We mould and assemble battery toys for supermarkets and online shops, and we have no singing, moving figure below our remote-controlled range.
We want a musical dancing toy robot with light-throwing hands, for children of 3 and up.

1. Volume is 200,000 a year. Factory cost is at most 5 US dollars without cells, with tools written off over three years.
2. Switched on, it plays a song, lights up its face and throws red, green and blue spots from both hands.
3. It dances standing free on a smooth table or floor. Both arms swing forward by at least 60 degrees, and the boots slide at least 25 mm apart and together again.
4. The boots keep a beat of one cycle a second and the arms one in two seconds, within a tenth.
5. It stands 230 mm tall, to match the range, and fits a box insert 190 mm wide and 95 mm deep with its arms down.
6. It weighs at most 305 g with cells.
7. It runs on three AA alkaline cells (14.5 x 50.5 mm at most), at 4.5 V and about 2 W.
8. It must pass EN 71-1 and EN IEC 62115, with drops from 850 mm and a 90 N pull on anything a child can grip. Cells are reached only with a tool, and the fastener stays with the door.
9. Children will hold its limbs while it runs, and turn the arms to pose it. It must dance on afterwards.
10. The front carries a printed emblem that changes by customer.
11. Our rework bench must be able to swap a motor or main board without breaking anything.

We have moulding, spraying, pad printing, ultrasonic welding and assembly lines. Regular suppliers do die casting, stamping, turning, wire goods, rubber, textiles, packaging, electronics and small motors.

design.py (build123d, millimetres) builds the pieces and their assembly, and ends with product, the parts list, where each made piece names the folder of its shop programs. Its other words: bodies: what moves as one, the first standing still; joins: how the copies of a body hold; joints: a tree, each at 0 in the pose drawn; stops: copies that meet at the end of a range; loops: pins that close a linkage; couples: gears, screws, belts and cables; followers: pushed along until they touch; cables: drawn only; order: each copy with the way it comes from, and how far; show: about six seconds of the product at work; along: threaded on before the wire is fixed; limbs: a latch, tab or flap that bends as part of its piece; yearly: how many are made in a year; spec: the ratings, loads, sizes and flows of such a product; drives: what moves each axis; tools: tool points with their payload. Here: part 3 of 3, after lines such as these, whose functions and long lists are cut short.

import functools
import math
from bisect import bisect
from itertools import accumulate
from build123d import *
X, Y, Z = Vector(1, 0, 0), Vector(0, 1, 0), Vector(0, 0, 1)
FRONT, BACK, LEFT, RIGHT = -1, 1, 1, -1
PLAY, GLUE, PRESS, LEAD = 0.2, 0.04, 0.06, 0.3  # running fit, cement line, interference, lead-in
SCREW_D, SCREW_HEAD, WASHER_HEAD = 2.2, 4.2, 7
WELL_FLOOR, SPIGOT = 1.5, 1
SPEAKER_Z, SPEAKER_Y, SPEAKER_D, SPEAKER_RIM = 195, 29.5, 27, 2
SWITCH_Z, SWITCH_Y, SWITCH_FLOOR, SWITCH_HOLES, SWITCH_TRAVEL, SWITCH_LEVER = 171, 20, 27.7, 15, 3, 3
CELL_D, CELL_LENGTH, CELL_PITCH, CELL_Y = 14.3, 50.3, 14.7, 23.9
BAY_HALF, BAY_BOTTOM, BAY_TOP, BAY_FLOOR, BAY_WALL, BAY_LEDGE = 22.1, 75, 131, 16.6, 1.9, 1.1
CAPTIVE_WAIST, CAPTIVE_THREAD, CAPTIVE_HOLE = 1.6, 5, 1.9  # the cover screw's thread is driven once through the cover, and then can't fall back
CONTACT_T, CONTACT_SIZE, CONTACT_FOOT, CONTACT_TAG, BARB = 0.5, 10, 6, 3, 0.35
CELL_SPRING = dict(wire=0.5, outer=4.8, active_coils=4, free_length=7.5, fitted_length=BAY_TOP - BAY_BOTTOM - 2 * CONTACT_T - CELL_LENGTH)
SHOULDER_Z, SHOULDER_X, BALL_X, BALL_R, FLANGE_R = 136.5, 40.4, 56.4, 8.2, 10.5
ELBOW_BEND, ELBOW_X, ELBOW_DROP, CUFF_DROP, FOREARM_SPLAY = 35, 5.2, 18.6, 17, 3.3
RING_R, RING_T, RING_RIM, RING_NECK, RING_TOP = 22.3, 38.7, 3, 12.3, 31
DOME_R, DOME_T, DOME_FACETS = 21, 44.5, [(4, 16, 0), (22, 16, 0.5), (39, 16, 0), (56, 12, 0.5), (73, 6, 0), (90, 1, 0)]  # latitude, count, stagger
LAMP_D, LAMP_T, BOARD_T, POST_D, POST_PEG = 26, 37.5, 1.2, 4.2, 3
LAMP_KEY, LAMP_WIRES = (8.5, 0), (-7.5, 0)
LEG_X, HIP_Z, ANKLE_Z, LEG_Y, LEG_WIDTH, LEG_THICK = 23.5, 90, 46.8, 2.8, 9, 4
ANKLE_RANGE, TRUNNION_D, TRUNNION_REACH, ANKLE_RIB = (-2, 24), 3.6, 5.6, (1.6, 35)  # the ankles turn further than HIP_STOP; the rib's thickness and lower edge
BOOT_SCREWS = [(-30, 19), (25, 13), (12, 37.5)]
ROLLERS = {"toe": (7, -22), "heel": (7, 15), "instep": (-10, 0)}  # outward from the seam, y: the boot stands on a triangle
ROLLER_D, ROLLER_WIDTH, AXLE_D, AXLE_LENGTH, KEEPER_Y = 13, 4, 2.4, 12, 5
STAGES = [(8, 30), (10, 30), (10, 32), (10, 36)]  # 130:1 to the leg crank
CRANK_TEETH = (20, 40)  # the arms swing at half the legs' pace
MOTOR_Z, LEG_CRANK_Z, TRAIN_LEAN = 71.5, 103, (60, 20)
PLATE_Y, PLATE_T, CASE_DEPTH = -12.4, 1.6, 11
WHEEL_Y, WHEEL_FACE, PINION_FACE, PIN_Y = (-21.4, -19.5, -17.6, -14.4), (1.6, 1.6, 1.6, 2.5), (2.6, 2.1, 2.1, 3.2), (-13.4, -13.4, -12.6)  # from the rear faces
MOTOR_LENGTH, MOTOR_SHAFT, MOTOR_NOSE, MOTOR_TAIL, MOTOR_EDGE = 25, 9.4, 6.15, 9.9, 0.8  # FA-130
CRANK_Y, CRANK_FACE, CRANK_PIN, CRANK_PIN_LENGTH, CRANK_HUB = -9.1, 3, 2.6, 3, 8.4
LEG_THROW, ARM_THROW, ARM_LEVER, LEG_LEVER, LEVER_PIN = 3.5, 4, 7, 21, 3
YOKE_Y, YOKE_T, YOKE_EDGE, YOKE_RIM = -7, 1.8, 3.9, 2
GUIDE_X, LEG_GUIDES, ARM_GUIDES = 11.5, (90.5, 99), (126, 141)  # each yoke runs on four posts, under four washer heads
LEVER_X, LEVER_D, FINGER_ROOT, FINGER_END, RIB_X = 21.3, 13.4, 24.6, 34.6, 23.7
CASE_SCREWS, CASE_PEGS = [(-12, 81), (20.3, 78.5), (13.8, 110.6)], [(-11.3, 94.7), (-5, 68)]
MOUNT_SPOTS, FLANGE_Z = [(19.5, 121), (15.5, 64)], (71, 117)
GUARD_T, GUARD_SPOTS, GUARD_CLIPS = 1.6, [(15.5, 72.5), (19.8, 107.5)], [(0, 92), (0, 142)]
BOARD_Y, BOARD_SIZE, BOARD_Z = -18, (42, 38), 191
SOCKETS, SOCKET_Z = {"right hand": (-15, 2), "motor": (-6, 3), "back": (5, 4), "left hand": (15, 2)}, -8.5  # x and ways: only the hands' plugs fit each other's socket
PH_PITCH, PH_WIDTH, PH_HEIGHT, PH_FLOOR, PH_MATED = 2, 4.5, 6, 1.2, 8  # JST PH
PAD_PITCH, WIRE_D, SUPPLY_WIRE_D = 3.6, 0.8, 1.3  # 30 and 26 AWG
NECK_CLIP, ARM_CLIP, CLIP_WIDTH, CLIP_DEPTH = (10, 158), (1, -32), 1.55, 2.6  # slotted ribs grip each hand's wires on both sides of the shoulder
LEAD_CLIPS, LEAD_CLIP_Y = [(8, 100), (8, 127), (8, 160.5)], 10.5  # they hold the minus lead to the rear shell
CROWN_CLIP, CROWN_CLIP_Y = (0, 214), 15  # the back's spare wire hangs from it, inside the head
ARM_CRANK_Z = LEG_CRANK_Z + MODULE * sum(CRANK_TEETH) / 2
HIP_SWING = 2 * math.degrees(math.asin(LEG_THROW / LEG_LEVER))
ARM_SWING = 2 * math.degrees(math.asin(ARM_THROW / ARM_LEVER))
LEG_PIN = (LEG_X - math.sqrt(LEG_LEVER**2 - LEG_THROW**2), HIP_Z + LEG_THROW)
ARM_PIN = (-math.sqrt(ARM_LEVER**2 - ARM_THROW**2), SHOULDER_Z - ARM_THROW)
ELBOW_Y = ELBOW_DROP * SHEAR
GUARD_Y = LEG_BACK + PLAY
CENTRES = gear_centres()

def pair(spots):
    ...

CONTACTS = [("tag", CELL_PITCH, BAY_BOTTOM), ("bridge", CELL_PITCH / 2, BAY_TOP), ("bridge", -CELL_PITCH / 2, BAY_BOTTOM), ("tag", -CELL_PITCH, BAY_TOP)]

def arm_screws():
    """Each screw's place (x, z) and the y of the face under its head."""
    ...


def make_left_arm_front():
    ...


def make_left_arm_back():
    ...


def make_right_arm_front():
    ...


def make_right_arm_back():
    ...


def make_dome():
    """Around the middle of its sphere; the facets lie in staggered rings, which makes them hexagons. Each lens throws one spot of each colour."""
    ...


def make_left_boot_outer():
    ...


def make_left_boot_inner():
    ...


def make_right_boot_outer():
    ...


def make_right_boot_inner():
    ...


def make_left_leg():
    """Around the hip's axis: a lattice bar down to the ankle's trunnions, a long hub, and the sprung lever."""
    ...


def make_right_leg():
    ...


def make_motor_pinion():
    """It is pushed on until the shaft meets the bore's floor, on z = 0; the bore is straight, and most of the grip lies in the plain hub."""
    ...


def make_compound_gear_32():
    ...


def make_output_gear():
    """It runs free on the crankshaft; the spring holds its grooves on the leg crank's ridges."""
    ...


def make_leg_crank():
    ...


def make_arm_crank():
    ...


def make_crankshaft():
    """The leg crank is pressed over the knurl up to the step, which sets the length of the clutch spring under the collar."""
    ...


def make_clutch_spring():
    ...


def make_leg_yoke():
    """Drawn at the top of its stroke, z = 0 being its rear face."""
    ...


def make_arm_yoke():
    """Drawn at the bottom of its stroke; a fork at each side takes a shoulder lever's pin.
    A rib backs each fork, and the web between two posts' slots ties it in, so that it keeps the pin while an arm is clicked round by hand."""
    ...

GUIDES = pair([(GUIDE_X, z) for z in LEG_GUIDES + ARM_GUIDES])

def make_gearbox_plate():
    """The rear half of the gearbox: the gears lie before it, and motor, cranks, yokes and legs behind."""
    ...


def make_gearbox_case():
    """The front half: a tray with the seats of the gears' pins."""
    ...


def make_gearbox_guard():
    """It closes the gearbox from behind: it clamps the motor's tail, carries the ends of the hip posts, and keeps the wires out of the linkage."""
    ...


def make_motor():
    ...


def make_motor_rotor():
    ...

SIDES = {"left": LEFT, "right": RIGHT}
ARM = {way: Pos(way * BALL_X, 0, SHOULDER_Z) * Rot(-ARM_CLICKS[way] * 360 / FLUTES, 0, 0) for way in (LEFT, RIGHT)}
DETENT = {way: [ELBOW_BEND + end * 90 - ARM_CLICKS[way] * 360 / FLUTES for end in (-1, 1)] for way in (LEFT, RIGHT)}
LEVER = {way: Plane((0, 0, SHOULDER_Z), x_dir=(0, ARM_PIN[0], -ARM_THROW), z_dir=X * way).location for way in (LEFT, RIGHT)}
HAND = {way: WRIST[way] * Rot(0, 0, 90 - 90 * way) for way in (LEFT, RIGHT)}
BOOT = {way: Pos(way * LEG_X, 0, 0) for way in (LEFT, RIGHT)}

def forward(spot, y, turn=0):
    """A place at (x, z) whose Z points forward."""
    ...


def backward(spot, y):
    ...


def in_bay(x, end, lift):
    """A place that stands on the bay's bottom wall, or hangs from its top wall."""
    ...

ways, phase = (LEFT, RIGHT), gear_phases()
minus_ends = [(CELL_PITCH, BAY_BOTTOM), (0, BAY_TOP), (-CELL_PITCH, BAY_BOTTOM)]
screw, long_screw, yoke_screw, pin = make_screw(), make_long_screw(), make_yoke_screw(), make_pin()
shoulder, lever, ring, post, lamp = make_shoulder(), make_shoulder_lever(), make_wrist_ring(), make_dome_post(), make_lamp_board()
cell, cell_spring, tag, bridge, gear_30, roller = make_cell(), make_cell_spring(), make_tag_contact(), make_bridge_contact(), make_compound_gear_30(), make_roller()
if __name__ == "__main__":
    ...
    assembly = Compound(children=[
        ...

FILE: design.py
        *[in_bay(x, end, 0) * Pos(0, BAY_FLOOR - CELL_Y) * tag for kind, x, end in CONTACTS if kind == "tag"],  # Tag contact
        *[in_bay(x, end, 0) * Pos(0, BAY_FLOOR - CELL_Y) * bridge for kind, x, end in CONTACTS if kind == "bridge"],  # Bridge contact
        *[in_bay(x, end, CONTACT_T) * cell_spring for x, end in minus_ends],  # Cell spring
        *[in_bay(x, end, CONTACT_T + CELL_SPRING["fitted_length"]) * cell for x, end in minus_ends],  # Cell
        Location() * make_gearbox_plate(),  # Gearbox plate-1
        Location() * make_gearbox_case(),  # Gearbox case-1
        *[backward(spot, PLATE_Y) * screw for spot in CASE_SCREWS],  # Case screw
        *[backward(spot, PLATE_Y) * screw for spot in pair(MOUNT_SPOTS)],  # Mounting screw
        forward(CENTRES[0], PLATE_Y) * make_motor(),  # Motor-1
        forward(CENTRES[0], PLATE_Y) * make_motor_rotor(),  # Motor rotor-1
        forward(CENTRES[0], PLATE_Y - MOTOR_SHAFT, phase[0]) * make_motor_pinion(),  # Motor pinion-1
        *[forward(spot, y) * pin for spot, y in zip(CENTRES[1:4], PIN_Y)],  # Gear pin
        *[forward(CENTRES[k], WHEEL_Y[k - 1], phase[k]) * gear_30 for k in (1, 2)],  # Compound gear 30
        forward(CENTRES[3], WHEEL_Y[2], phase[3]) * make_compound_gear_32(),  # Compound gear 32-1
        forward(CENTRES[4], WHEEL_Y[3], phase[4]) * make_output_gear(),  # Output gear-1
        forward(CENTRES[4], WHEEL_Y[3] - WHEEL_FACE[3]) * make_clutch_spring(),  # Clutch spring-1
        forward(CENTRES[4], CRANK_Y) * make_crankshaft(),  # Crankshaft-1
        forward(CENTRES[4], CRANK_Y, phase[4]) * make_leg_crank(),  # Leg crank-1
        forward((0, ARM_CRANK_Z), CRANK_Y, -90) * make_arm_crank(),  # Arm crank-1
        forward((0, 0), YOKE_Y) * make_leg_yoke(),  # Leg yoke-1
        forward((0, 0), YOKE_Y) * make_arm_yoke(),  # Arm yoke-1
        *[backward(spot, YOKE_Y + PLAY) * yoke_screw for spot in GUIDES],  # Yoke screw
        Location() * make_gearbox_guard(),  # Gearbox guard-1
        *[backward(spot, GUARD_Y + GUARD_T) * screw for spot in pair(GUARD_SPOTS)],  # Guard screw
        *[LEVER[way] * lever for way in ways],  # Shoulder lever
        *[ARM[way] * Rot(ELBOW_BEND, 0, 0) * Rot(0, 0, 90 - 90 * way) * shoulder for way in ways],  # Shoulder
        ARM[LEFT] * make_left_arm_front(),  # Left arm front-1
        ARM[LEFT] * make_left_arm_back(),  # Left arm back-1
        ARM[RIGHT] * make_right_arm_front(),  # Right arm front-1
        ARM[RIGHT] * make_right_arm_back(),  # Right arm back-1
        *[ARM[way] * backward((way * x, z), y) * long_screw for way in ways for (x, z), y in arm_screws()],  # Arm screw
        *[HAND[way] * ring for way in ways],  # Wrist ring
        *[HAND[way] * Pos(0, 0, -LAMP_T) * Rot(180, 0, 0) * lamp for way in ways],  # Lamp board
        *[HAND[way] * Pos(0, 0, -LAMP_T - BOARD_T) * post for way in ways],  # Dome post
        *[HAND[way] * Pos(0, 0, -DOME_T) * make_dome() for way in ways],  # Dome
        Pos(LEG_X, 0, HIP_Z) * make_left_leg(),  # Left leg-1
        Pos(-LEG_X, 0, HIP_Z) * make_right_leg(),  # Right leg-1
        BOOT[LEFT] * make_left_boot_outer(),  # Left boot outer-1
        BOOT[LEFT] * make_left_boot_inner(),  # Left boot inner-1
        BOOT[RIGHT] * make_right_boot_outer(),  # Right boot outer-1
        BOOT[RIGHT] * make_right_boot_inner(),  # Right boot inner-1
        *[BOOT[way] * Plane((-way * (SPIGOT + WELL_FLOOR), y, z), z_dir=X * -way).location * screw for way in ways for y, z in BOOT_SCREWS],  # Boot screw
        *[forward((way * (LEG_X + x), ROLLER_D / 2), y) * roller for way in ways for x, y in ROLLERS.values()],  # Roller
    ])


# ---------------------------------------------------------------- The product
WHITE, GREY, BLACK, NATURAL = "#f1eff1 plastic", "#57534f plastic", "#262423 plastic", "#ece8da plastic"
POM, STEEL = "acetal (POM)", "cold-heading steel C10C"
AHEAD, BEHIND, UP, DOWN = [0, -1, 0], [0, 1, 0], [0, 0, 1], [0, 0, -1]


def made(material, finish, *names):
    return {name: {"folder": name.lower().replace(" ", "_"), "material": material, "finish": finish} for name in names}


def bought(what, *names, **more):
    return {name: {"bought": what, **more} for name in names}


def special_screw(length, waist=0):
    return dict(material="mild steel S235", finish="zinc steel", grams=0.35, threads=[{"male": True, "d": SCREW_D, "pitch": -0.8, "from": [0, 0, -waist], "to": [0, 0, -length]}])


def copies(name, *numbers):
    return [f"{name}-{number}" for number in numbers]


def put(names, way=None, travel=40, **more):
    return {"put": [names] if isinstance(names, str) else names, **({"from": list(way), "travel": travel} if way else {}), **more}


def hinge(name, on, moves, at, axis, **more):
    return {"name": name, "type": "hinge", "on": on, "moves": moves, "at": list(at), "axis": list(axis), **more}


def on_y(spot, y):
    return [spot[0], y, spot[1]]


def heading(place, way):
    return list((place * Pos(way)).position - place.position)


def wire(colour, *runs, d=WIRE_D):
    """One wire through runs of (body, points)."""
    points = [(body, Vector(point)) for body, spots in runs for point in spots]
    ways = [((point - points[max(k - 1, 0)][1] + (points[1][1] - point) * (k == 0)).normalized() + (points[min(k + 1, len(points) - 1)][1] - point + (point - points[-2][1]) * (k == len(points) - 1)).normalized()).normalized()
            for k, (_, point) in enumerate(points)]
    return {"d": d, "finish": f"{colour} plastic", "through": [[body, list(point), list(way)] for (body, point), way in zip(points, ways)]}


def from_board(name, pin):
    """A wire's first two points: its way in the plug, counted from -x, and straight back from there."""
    x, ways = SOCKETS[name]
    return [(x + (pin - (ways + 1) / 2) * PH_PITCH, BOARD_Y + PH_MATED + out, BOARD_Z + SOCKET_Z) for out in (0, 3)]


def through(spot, y, down=True):
    """The two points of a wire in a clip."""
    return [(spot[0], y, spot[1] + (2 if down else -2) * way) for way in (1, -1)]


def back_wire(colour, pin, rest, d=WIRE_D):
    """From the back's plug in a spare loop up the head, and down through the clip in the crown."""
    x, (across, deep) = from_board("back", pin)[0][0], [(0, 3.8), (0, 2.4), (-0.4, 1.2), (0.4, 1.2)][pin - 1]
    loop = [(x + 3, 1, 187), (x + 12, 2, 198), (x + 10, 3, 210), (x + 1, 6, 218), (across + 1, CROWN_CLIP_Y + deep - 3.5, CROWN_CLIP[1] + 5 + deep / 2)]
    return wire(colour, ("torso", [*from_board("back", pin), *loop, *through((across, CROWN_CLIP[1]), CROWN_CLIP_Y + deep), *rest]), d=d)


def motor_wire(pole):
    """Down the neck, through the clips on the guard and round the motor's cup."""
    x, y = pole * WIRE_D / 2, GUARD_Y + GUARD_T + 1.6
    clips = [point for _, z in reversed(GUARD_CLIPS) for point in through((x, z), y)]
    round_cup = [(pole * u, 10, z) for u, z in ((5, 84), (11, 80), (13, 72), (11, 64), (7.5, 61.6))]
    return wire("yellow", ("torso", [*from_board("motor", 2 + pole), (pole - 4, -1, 174), (pole - 1, 7, 157), *clips, *round_cup, (pole * 4, 11.4, MOTOR_Z - 9)]))


def hand_wire(side, pole):
    way, y = SIDES[side], pole * 0.7
    in_torso = [*from_board(f"{side} hand", 1 + (pole > 0)), (way * 13 + y, -3, 176), *((way * NECK_CLIP[0] + pole * 0.4, -1.8, NECK_CLIP[1] + up) for up in (3, -3)),
                (way * 9.5 + y, 1.5 + y, 145), (way * 14, 1.5 + y, 137.5), (way * 20, y, SHOULDER_Z)]
    in_arm = [(-18, y, 0), (-5, y, 0), (1, 2 + y, -3), (1.5, 7 + y, -10), (1.2, 11.3 + y, -16), (1 + y / 2, ELBOW_Y - 1 + y / 2, -23),
              *((ARM_CLIP[0] + pole * 0.4, ELBOW_Y - 1.8, ARM_CLIP[1] + up) for up in (2, -2))]
    in_hand = [(LAMP_WIRES[0], pole * PAD_PITCH / 2, -t) for t in (RING_TOP - 5, LAMP_T)]  # both hands have the same board, and red goes to its plus pad
    return wire("red" if pole < 0 else "black", ("torso", in_torso),
                (f"{side} arm", [(ARM[way] * Pos(way * x, y, z)).position for x, y, z in in_arm] + [(HAND[way] * Pos(point)).position for point in in_hand]))


def arm_steps(side):
    n, way, name = (1 if side == "left" else 2), SIDES[side], side.capitalize()
    down, back = heading(HAND[way], -Z), heading(ARM[way], Y)
    return [{"group": f"{side} hand", "steps": [put(f"Wrist ring-{n}"), put(f"Lamp board-{n}", down), put(f"Dome post-{n}", down), put(f"Dome-{n}", down)]},
            {"group": f"{side} arm", "steps": [put(f"{name} arm front-1"), put(f"Shoulder-{n}", back), put(f"@{side} hand", back, 60),
                                               put(f"{name} arm back-1", back), put(copies("Arm screw", 2 * n - 1, 2 * n), back), put(f"Shoulder lever-{n}", X * -way)]}]


def leg_steps(side):
    """All goes into the outer half, which lies with its seam upward."""
    n, way, name = (1 if side == "left" else 2), SIDES[side], side.capitalize()
    parts = [copies("Roller", 3 * n - 2, 3 * n - 1, 3 * n), f"{name} leg-1", f"{name} boot inner-1", copies("Boot screw", 3 * n - 2, 3 * n - 1, 3 * n)]
    return [{"group": f"{side} leg", "steps": [put(f"{name} boot outer-1"), *(put(part, X * -way) for part in parts)]}]


def dance(turns, steps=8):
    """Turns of the arm crank at the toy's own pace; the floor keeps the soles level."""
    moves = []
    for k in range(1, turns * steps + 1):
        crank = k * 360 / steps
        hip = HIP_SWING / 2 - math.degrees(math.asin(LEG_THROW / LEG_LEVER * math.cos(math.radians(2 * crank))))
        moves.append({"move": {"arm crank": crank, "left ankle": round(hip, 1), "right ankle": round(hip, 1)}, "seconds": 2 / steps, "steady": True})
    return moves


ARM_PARTS = ("Shoulder", "Wrist ring", "Lamp board", "Dome post", "Dome")
NUMBERED = [(1, "left", LEFT), (2, "right", RIGHT)]
TRAIN = [("motor", "Motor pinion-1"), ("first gear", "Compound gear 30-1"), ("second gear", "Compound gear 30-2"), ("third gear", "Compound gear 32-1"), ("leg crank", "Output gear-1")]
SPRUNG = {1: "Tag contact-1", 2: "Bridge contact-1", 3: "Bridge contact-2"}
PLUGS = {"Hand plug-1": "Hand socket-1", "Hand plug-2": "Hand socket-2", "Motor plug-1": "Motor socket-1", "Back plug-1": "Back socket-1"}
RATIO = math.prod(wheel / pinion for pinion, wheel in STAGES) * CRANK_TEETH[1] / CRANK_TEETH[0]
MOTOR_RPM, MOTOR_TORQUE, EFFICIENCY = 8000, 0.0008, 0.9**5  # N m

product = {
    "name": "Dancing toy robot with disco-dome hands",
    "yearly": 200000,
    "pieces": {
        **made("ABS", WHITE, "Front shell", "Rear shell", "Battery cover", "Belly plate", "Switch knob", "Left arm front", "Left arm back", "Right arm front", "Right arm back", "Dome post",
               "Left boot outer", "Left boot inner", "Right boot outer", "Right boot inner", "Gearbox plate", "Gearbox case", "Gearbox guard"),
        **made("ABS", GREY, "Shoulder", "Wrist ring"),
        **made("PC", "#0b0b80 plastic", "Visor"),  # translucent, so that the LED shines through
        **made("PC", "clear", "Dome"),
        **made(POM, NATURAL, "Motor pinion", "Compound gear 30", "Compound gear 32", "Output gear", "Leg crank", "Arm crank", "Shoulder lever", "Roller"),
        **made(POM, WHITE, "Left leg", "Right leg"),
        **made("PA6", NATURAL, "Leg yoke", "Arm yoke"),
        **made(STEEL, "nickel", "Gear pin", "Crankshaft"),
        **made("spring steel", "blackened steel", "Clutch spring"),
        **made("spring steel", "nickel", "Cell spring"),
        **made("brass C260", "nickel", "Tag contact", "Bridge contact"),
        **made("FR4", "green", "Main board"),
        **made("FR4", "#9a5a32 plastic", "Lamp board"),
        **bought("TAPPING 2.2x6.5", "Crotch screw", "Guard screw", "Board screw", "Switch screw", "Case screw", "Mounting screw", "Boot screw"),
        **bought("TAPPING 2.2x9.5", "Shell screw", "Arm screw"),
        **bought("washer-head tapping screw 2.2 x 4.5", "Yoke screw", **special_screw(4.5)),
        **bought("captive tapping screw 2.2 x 11.5 with waisted shank", "Cover screw", **special_screw(WELL_FLOOR + 2 * CAPTIVE_THREAD, WELL_FLOOR + CAPTIVE_THREAD)),
        **{f"{name} {part}": {"bought": f"JST {series.format(ways)} {part}, 2 A", "material": "PA6", "finish": NATURAL, "grams": round(0.05 * ways, 2)}
           for name, ways in (("Hand", 2), ("Motor", 3), ("Back", 4)) for part, series in (("socket", "B{}B-PH-K"), ("plug", "PHR-{}"))},
        **bought("CELL AA", "Cell"),
        **bought("130-size brushed DC motor 4.5 V 1.2 W, 8000 rpm, knurled shaft", "Motor", material="mild steel S235", finish="zinc steel", grams=11),
        **bought("130-size brushed DC motor 4.5 V 1.2 W, 8000 rpm, knurled shaft", "Motor rotor", material="steel C45", finish="steel", grams=6),
        **bought("speaker 27 mm 8 ohm 0.5 W", "Speaker", material="mild steel S235", finish="zinc steel", grams=5),
        **bought("slide switch SS-12F15G8 50 V 0.5 A", "Switch", material="mild steel S235", finish="nickel", grams=0.9),
        **bought("slide switch SS-12F15G8 50 V 0.5 A", "Switch slider", material=POM, finish=BLACK, grams=0.2),
    },
    "bodies": {
        "torso": ["Front shell-1"],
        "switch": ["Switch slider-1", "Switch knob-1"],
        "motor": ["Motor rotor-1", "Motor pinion-1"],
        **{name: [copy] for name, copy in TRAIN[1:4]},
        # The greased clutch slips at 0.09 N m (0.2 if it runs dry; the motor stalls at 0.27), when the output gear lifts off the crank's ridges
        "leg crank": ["Leg crank-1", "Crankshaft-1", "Output gear-1", "Clutch spring-1"],
        "arm crank": ["Arm crank-1"],
        "leg yoke": ["Leg yoke-1"],
        "arm yoke": ["Arm yoke-1"],
        **{f"{side} lever": [f"Shoulder lever-{n}"] for n, side, _ in NUMBERED},
        **{f"{side} arm": [f"{side.capitalize()} arm front-1", f"{side.capitalize()} arm back-1", *(f"{part}-{n}" for part in ARM_PARTS), *copies("Arm screw", 2 * n - 1, 2 * n)] for n, side, _ in NUMBERED},
        **{f"{side} leg": [f"{side.capitalize()} leg-1"] for side in SIDES},
        **{f"{side} boot": [f"{side.capitalize()} boot outer-1", f"{side.capitalize()} boot inner-1", *copies("Boot screw", 3 * n - 2, 3 * n - 1, 3 * n)] for n, side, _ in NUMBERED},
        **{f"roller {k}": [f"Roller-{k}"] for k in range(1, 7)},
    },
    "joins": [
        *([copy, "Front shell-1", "glue"] for copy in ["Visor-1", "Belly plate-1"]),
        *(join for plug, socket in PLUGS.items() for join in ([socket, "Main board-1", "solder"], [plug, socket, "press"])),
        ["Speaker-1", "Rear shell-1", "snap"],
        # The contacts' barbs are driven through the bay's floor, and no arm bends
        *([copy, "Rear shell-1", "snap"] for name in ("Tag contact", "Bridge contact") for copy in copies(name, 1, 2)),
        *([f"Cell spring-{k}", contact, "solder"] for k, contact in SPRUNG.items()),
        ["Motor pinion-1", "Motor rotor-1", "press"], ["Leg crank-1", "Crankshaft-1", "press"], *([copy, "Gearbox case-1", "press"] for copy in copies("Gear pin", 1, 2, 3)),
        *(join for n, side, _ in NUMBERED for name in [side.capitalize()] for join in (
            [f"Shoulder-{n}", f"{name} arm front-1", "glue"], [f"Wrist ring-{n}", f"{name} arm front-1", "glue"],
            [f"Dome post-{n}", f"Wrist ring-{n}", "press"], [f"Dome-{n}", f"Wrist ring-{n}", "glue"])),
    ],
    "joints": [
        hinge("arm crank", "torso", "arm crank", (0, CRANK_Y, ARM_CRANK_Z), AHEAD),
        *(hinge(name, "torso", name, on_y(spot, PLATE_Y - 5), AHEAD) for (name, _), spot in zip(TRAIN, CENTRES)),
        {"name": "leg yoke", "type": "slide", "on": "torso", "moves": "leg yoke", "at": [0, YOKE_Y, sum(LEG_GUIDES) / 2], "axis": DOWN, "range": [0, 2 * LEG_THROW]},
        {"name": "arm yoke", "type": "slide", "on": "torso", "moves": "arm yoke", "at": [0, YOKE_Y, sum(ARM_GUIDES) / 2], "axis": UP, "range": [0, 2 * ARM_THROW]},
        *(joint for n, side, way in NUMBERED for joint in (
            hinge(f"{side} shoulder", "torso", f"{side} lever", (way * RIB_X, 0, SHOULDER_Z), -X, range=[0, ARM_SWING]),
            # The detent clicks on without end and the shells stop the arm, so its range shifts as the lever swings
            hinge(f"{side} arm detent", f"{side} lever", f"{side} arm", (way * SHOULDER_X, 0, SHOULDER_Z), -X, range=DETENT[way], holds_by=[f"{side} finger 1", f"Shoulder-{n}"]),
            hinge(f"{side} hip", "torso", f"{side} leg", (way * LEG_X, 0, HIP_Z), Y * -way, range=[0, HIP_SWING]),
            hinge(f"{side} ankle", f"{side} leg", f"{side} boot", (way * LEG_X, LEG_Y, ANKLE_Z), Y * way, range=list(ANKLE_RANGE), after={"arm crank": 90}, holds_by="load"),
            *(hinge(f"{side} {end} roller", f"{side} boot", f"roller {3 * n - 2 + k}", (way * (LEG_X + x), y, ROLLER_D / 2), Y) for k, (end, (x, y)) in enumerate(ROLLERS.items())))),
        {"name": "switch", "type": "slide", "on": "torso", "moves": "switch", "at": [0, SWITCH_Y, SWITCH_Z], "axis": [1, 0, 0], "range": [0, SWITCH_TRAVEL]},
    ],
    "stops": [
        *({"joint": f"{side} arm detent", "at": at, "between": [f"Shoulder-{n}", shell]} for n, side, way in NUMBERED for at, shell in zip(DETENT[way], ("Rear shell-1", "Front shell-1"))),
        *({"joint": "switch", "at": at, "between": ["Switch slider-1", "Switch-1"]} for at in (0, SWITCH_TRAVEL)),
        *({"joint": f"{side} ankle", "at": at, "between": [f"{side.capitalize()} leg-1", f"{side.capitalize()} boot {half}-1"]} for side in SIDES for at, half in zip(ANKLE_RANGE, ("outer", "inner"))),
    ],
    "couples": [
        {"follows": "leg crank", "drive": "arm crank", "ratio": -CRANK_TEETH[1] / CRANK_TEETH[0], "between": ["Leg crank-1", "Arm crank-1"]},
        *({"follows": TRAIN[k][0], "drive": TRAIN[k + 1][0], "ratio": -STAGES[k][1] / STAGES[k][0], "between": [TRAIN[k][1], TRAIN[k + 1][1]]} for k in (3, 2, 1, 0)),
    ],
    "loops": [
        {"type": "slot", "between": ["leg yoke", "leg crank"], "at": [0, YOKE_Y - 1, LEG_CRANK_Z + LEG_THROW], "axis": BEHIND, "along": [1, 0, 0]},
        {"type": "slot", "between": ["arm yoke", "arm crank"], "at": [0, YOKE_Y - 1, ARM_CRANK_Z - ARM_THROW], "axis": BEHIND, "along": [1, 0, 0]},
        *({"type": "slot", "between": ["leg yoke", f"{side} leg"], "at": [way * LEG_PIN[0], YOKE_Y - 1, LEG_PIN[1]], "axis": BEHIND, "along": [1, 0, 0]} for side, way in SIDES.items()),
        *({"type": "slot", "between": ["arm yoke", f"{side} lever"], "at": [way * (LEVER_X - 2), *ARM_PIN], "axis": [1, 0, 0], "along": BEHIND} for side, way in SIDES.items()),
    ],
    "limbs": [{"name": f"{side} finger {k}", "of": f"Shoulder lever-{n}", "box": [[-3, min(4 * out, 8 * out), FINGER_ROOT + 0.05], [3, max(4 * out, 8 * out), FINGER_END + 1]],
               "at": list((LEVER[way] * Pos(0, 6 * out, FINGER_ROOT)).position), "axis": heading(LEVER[way], X * -out), "range": [0, 6]} for n, side, way in NUMBERED for k, out in ((1, 1), (2, -1))],
    "followers": [{"joint": f"{side} finger {k}", "between": [f"{side} finger {k}", f"Shoulder-{n}"], "toward": -1} for n, side, _ in NUMBERED for k in (1, 2)],
    "drives": [{"joint": "arm crank", "by": ["Motor-1", "Motor rotor-1"], "rated": round(MOTOR_TORQUE * RATIO * EFFICIENCY, 3), "peak": 0.16, "speed": round(MOTOR_RPM * 6 / RATIO)}],  # the peak is where the clutch slips
    "tools": [{"on": f"Dome-{n}", "at": list((HAND[way] * Pos(0, 0, -DOME_T - DOME_R)).position), "payload_kg": 0} for n, _, way in NUMBERED],
    # One rail: 4.5 V from three AA cells, 0.45 A running. The slide switch in the plus lead is the only stop; a MOSFET against reversed cells and a 0.75 A resettable fuse follow it.
    # Back plug: supply (red and black, 26 AWG) and speaker (8 ohm, blue pair, from the bridge Q4 to Q7 through R4). Motor plug (0.25 A): Q1 with flyback diode, pulsed to hold the motor's speed, yellow pair.
    # Hand plugs (2 x 47 mA): Q2, a red and black pair through each shoulder. The visor's LED (14 mA) sits on the main board. There are no brakes, encoders or sensors.
    # Each lead is soldered to its part before that goes in, but the two cell leads to their tags once these stand through the bay's floor.
    # The loop in the head lets the rear shell stand 45 mm off while it is plugged in.
    "cables": [
        wire("red", ("torso", [(-CELL_PITCH, BAY_FLOOR - 3.5, BAY_TOP), (-CELL_PITCH, BAY_FLOOR - 4, BAY_TOP + 6), (-9, 12, 150), (-5, 7, 163), (-2, 7, 169.5), (0, SWITCH_Y - 8, SWITCH_Z)]), d=SUPPLY_WIRE_D),
        back_wire("red", 1, [(1.5, 17, 200), (3, 9, 183), (3, 7, 174), (3, SWITCH_Y - 8, SWITCH_Z)], SUPPLY_WIRE_D),
        back_wire("black", 2, [(4, 15, 200), (7.5, 11, 180), *(point for spot in reversed(LEAD_CLIPS) for point in through(spot, LEAD_CLIP_Y + 1.8)),
                               (14, BAY_FLOOR - 4, BAY_BOTTOM + 11), (CELL_PITCH, BAY_FLOOR - 3.5, BAY_BOTTOM + CONTACT_T)], SUPPLY_WIRE_D),
        *(back_wire("blue", pin, [(pole - 3, 17, 200), (2 * pole - 1, 21, 188), (2 * pole, SPEAKER_Y - 2.6, SPEAKER_Z - 9.3)]) for pin, pole in ((3, -1), (4, 1))),
        *(motor_wire(pole) for pole in (-1, 1)),
        *(hand_wire(side, pole) for side in SIDES for pole in (-1, 1)),
    ],
    "order": [
        *leg_steps("left"), *leg_steps("right"), *arm_steps("left"), *arm_steps("right"),
        {"group": "motor", "steps": [put(["Motor-1", "Motor rotor-1"]), put("Motor pinion-1", AHEAD)]},
        {"group": "clutch", "steps": [put("Crankshaft-1"), *(put(copy, BEHIND) for copy in ("Clutch spring-1", "Output gear-1", "Gearbox plate-1", "Leg crank-1"))]},
        {"group": "gearbox", "steps": [  # it is stacked from behind in the case, which lies open; gears, clutch and yokes are greased
            put("Gearbox case-1"), put(copies("Gear pin", 1, 2, 3), BEHIND), *(put(copy, BEHIND) for _, copy in TRAIN[1:4]), put("@clutch", BEHIND), put(copies("Case screw", 1, 2, 3), BEHIND),
            put("@motor", BEHIND), put("Arm crank-1", BEHIND), put("Leg yoke-1", BEHIND), put("Arm yoke-1", BEHIND), put(copies("Yoke screw", *range(1, len(GUIDES) + 1)), BEHIND),
            put("@left leg", BEHIND, 90), put("@right leg", BEHIND, 90), put("Gearbox guard-1", BEHIND), put(copies("Guard screw", 1, 2, 3, 4), BEHIND)]},
        {"group": "board", "steps": [put("Main board-1"), put(list(PLUGS.values()), BEHIND)]},
        *({"group": f"minus contact {k}", "steps": [put(contact), put(f"Cell spring-{k}", DOWN if k == 2 else UP)]} for k, contact in SPRUNG.items()),
        {"group": "back", "steps": [
            put("Rear shell-1"), put("Speaker-1", AHEAD), put("Switch knob-1", AHEAD), put(["Switch-1", "Switch slider-1"], AHEAD), put(copies("Switch screw", 1, 2), AHEAD),
            put("Tag contact-2", BEHIND), *(put(f"@minus contact {k}", BEHIND) for k in SPRUNG)]},
        put("Front shell-1"), put(["Visor-1", "Belly plate-1"], BEHIND), put("@board", BEHIND), put(copies("Board screw", 1, 2), BEHIND),
        put("@gearbox", BEHIND, 100), put(copies("Mounting screw", 1, 2, 3, 4), BEHIND), put("@left arm", BEHIND, 80), put("@right arm", BEHIND, 80), put(list(PLUGS), BEHIND),
        put("@back", BEHIND, 60), put([*copies("Shell screw", 1, 2, 3, 4), "Crotch screw-1"], BEHIND, 50),
        put(copies("Cell", 1, 2, 3), BEHIND), put("Battery cover-1", [0, 0.6, 0.8], turn={"at": [0, 34, BAY_BOTTOM - 1], "axis": [-1, 0, 0], "angle": 12}), put("Cover screw-1", BEHIND),
    ],
    "show": [{"move": {"switch": SWITCH_TRAVEL}, "seconds": 0.2}, {"light": True, "seconds": 0.2}, *dance(3)],
    "spec": {"size": [None, None, 230], "grams": 305, "volts": 4.5, "watts": 2},
}
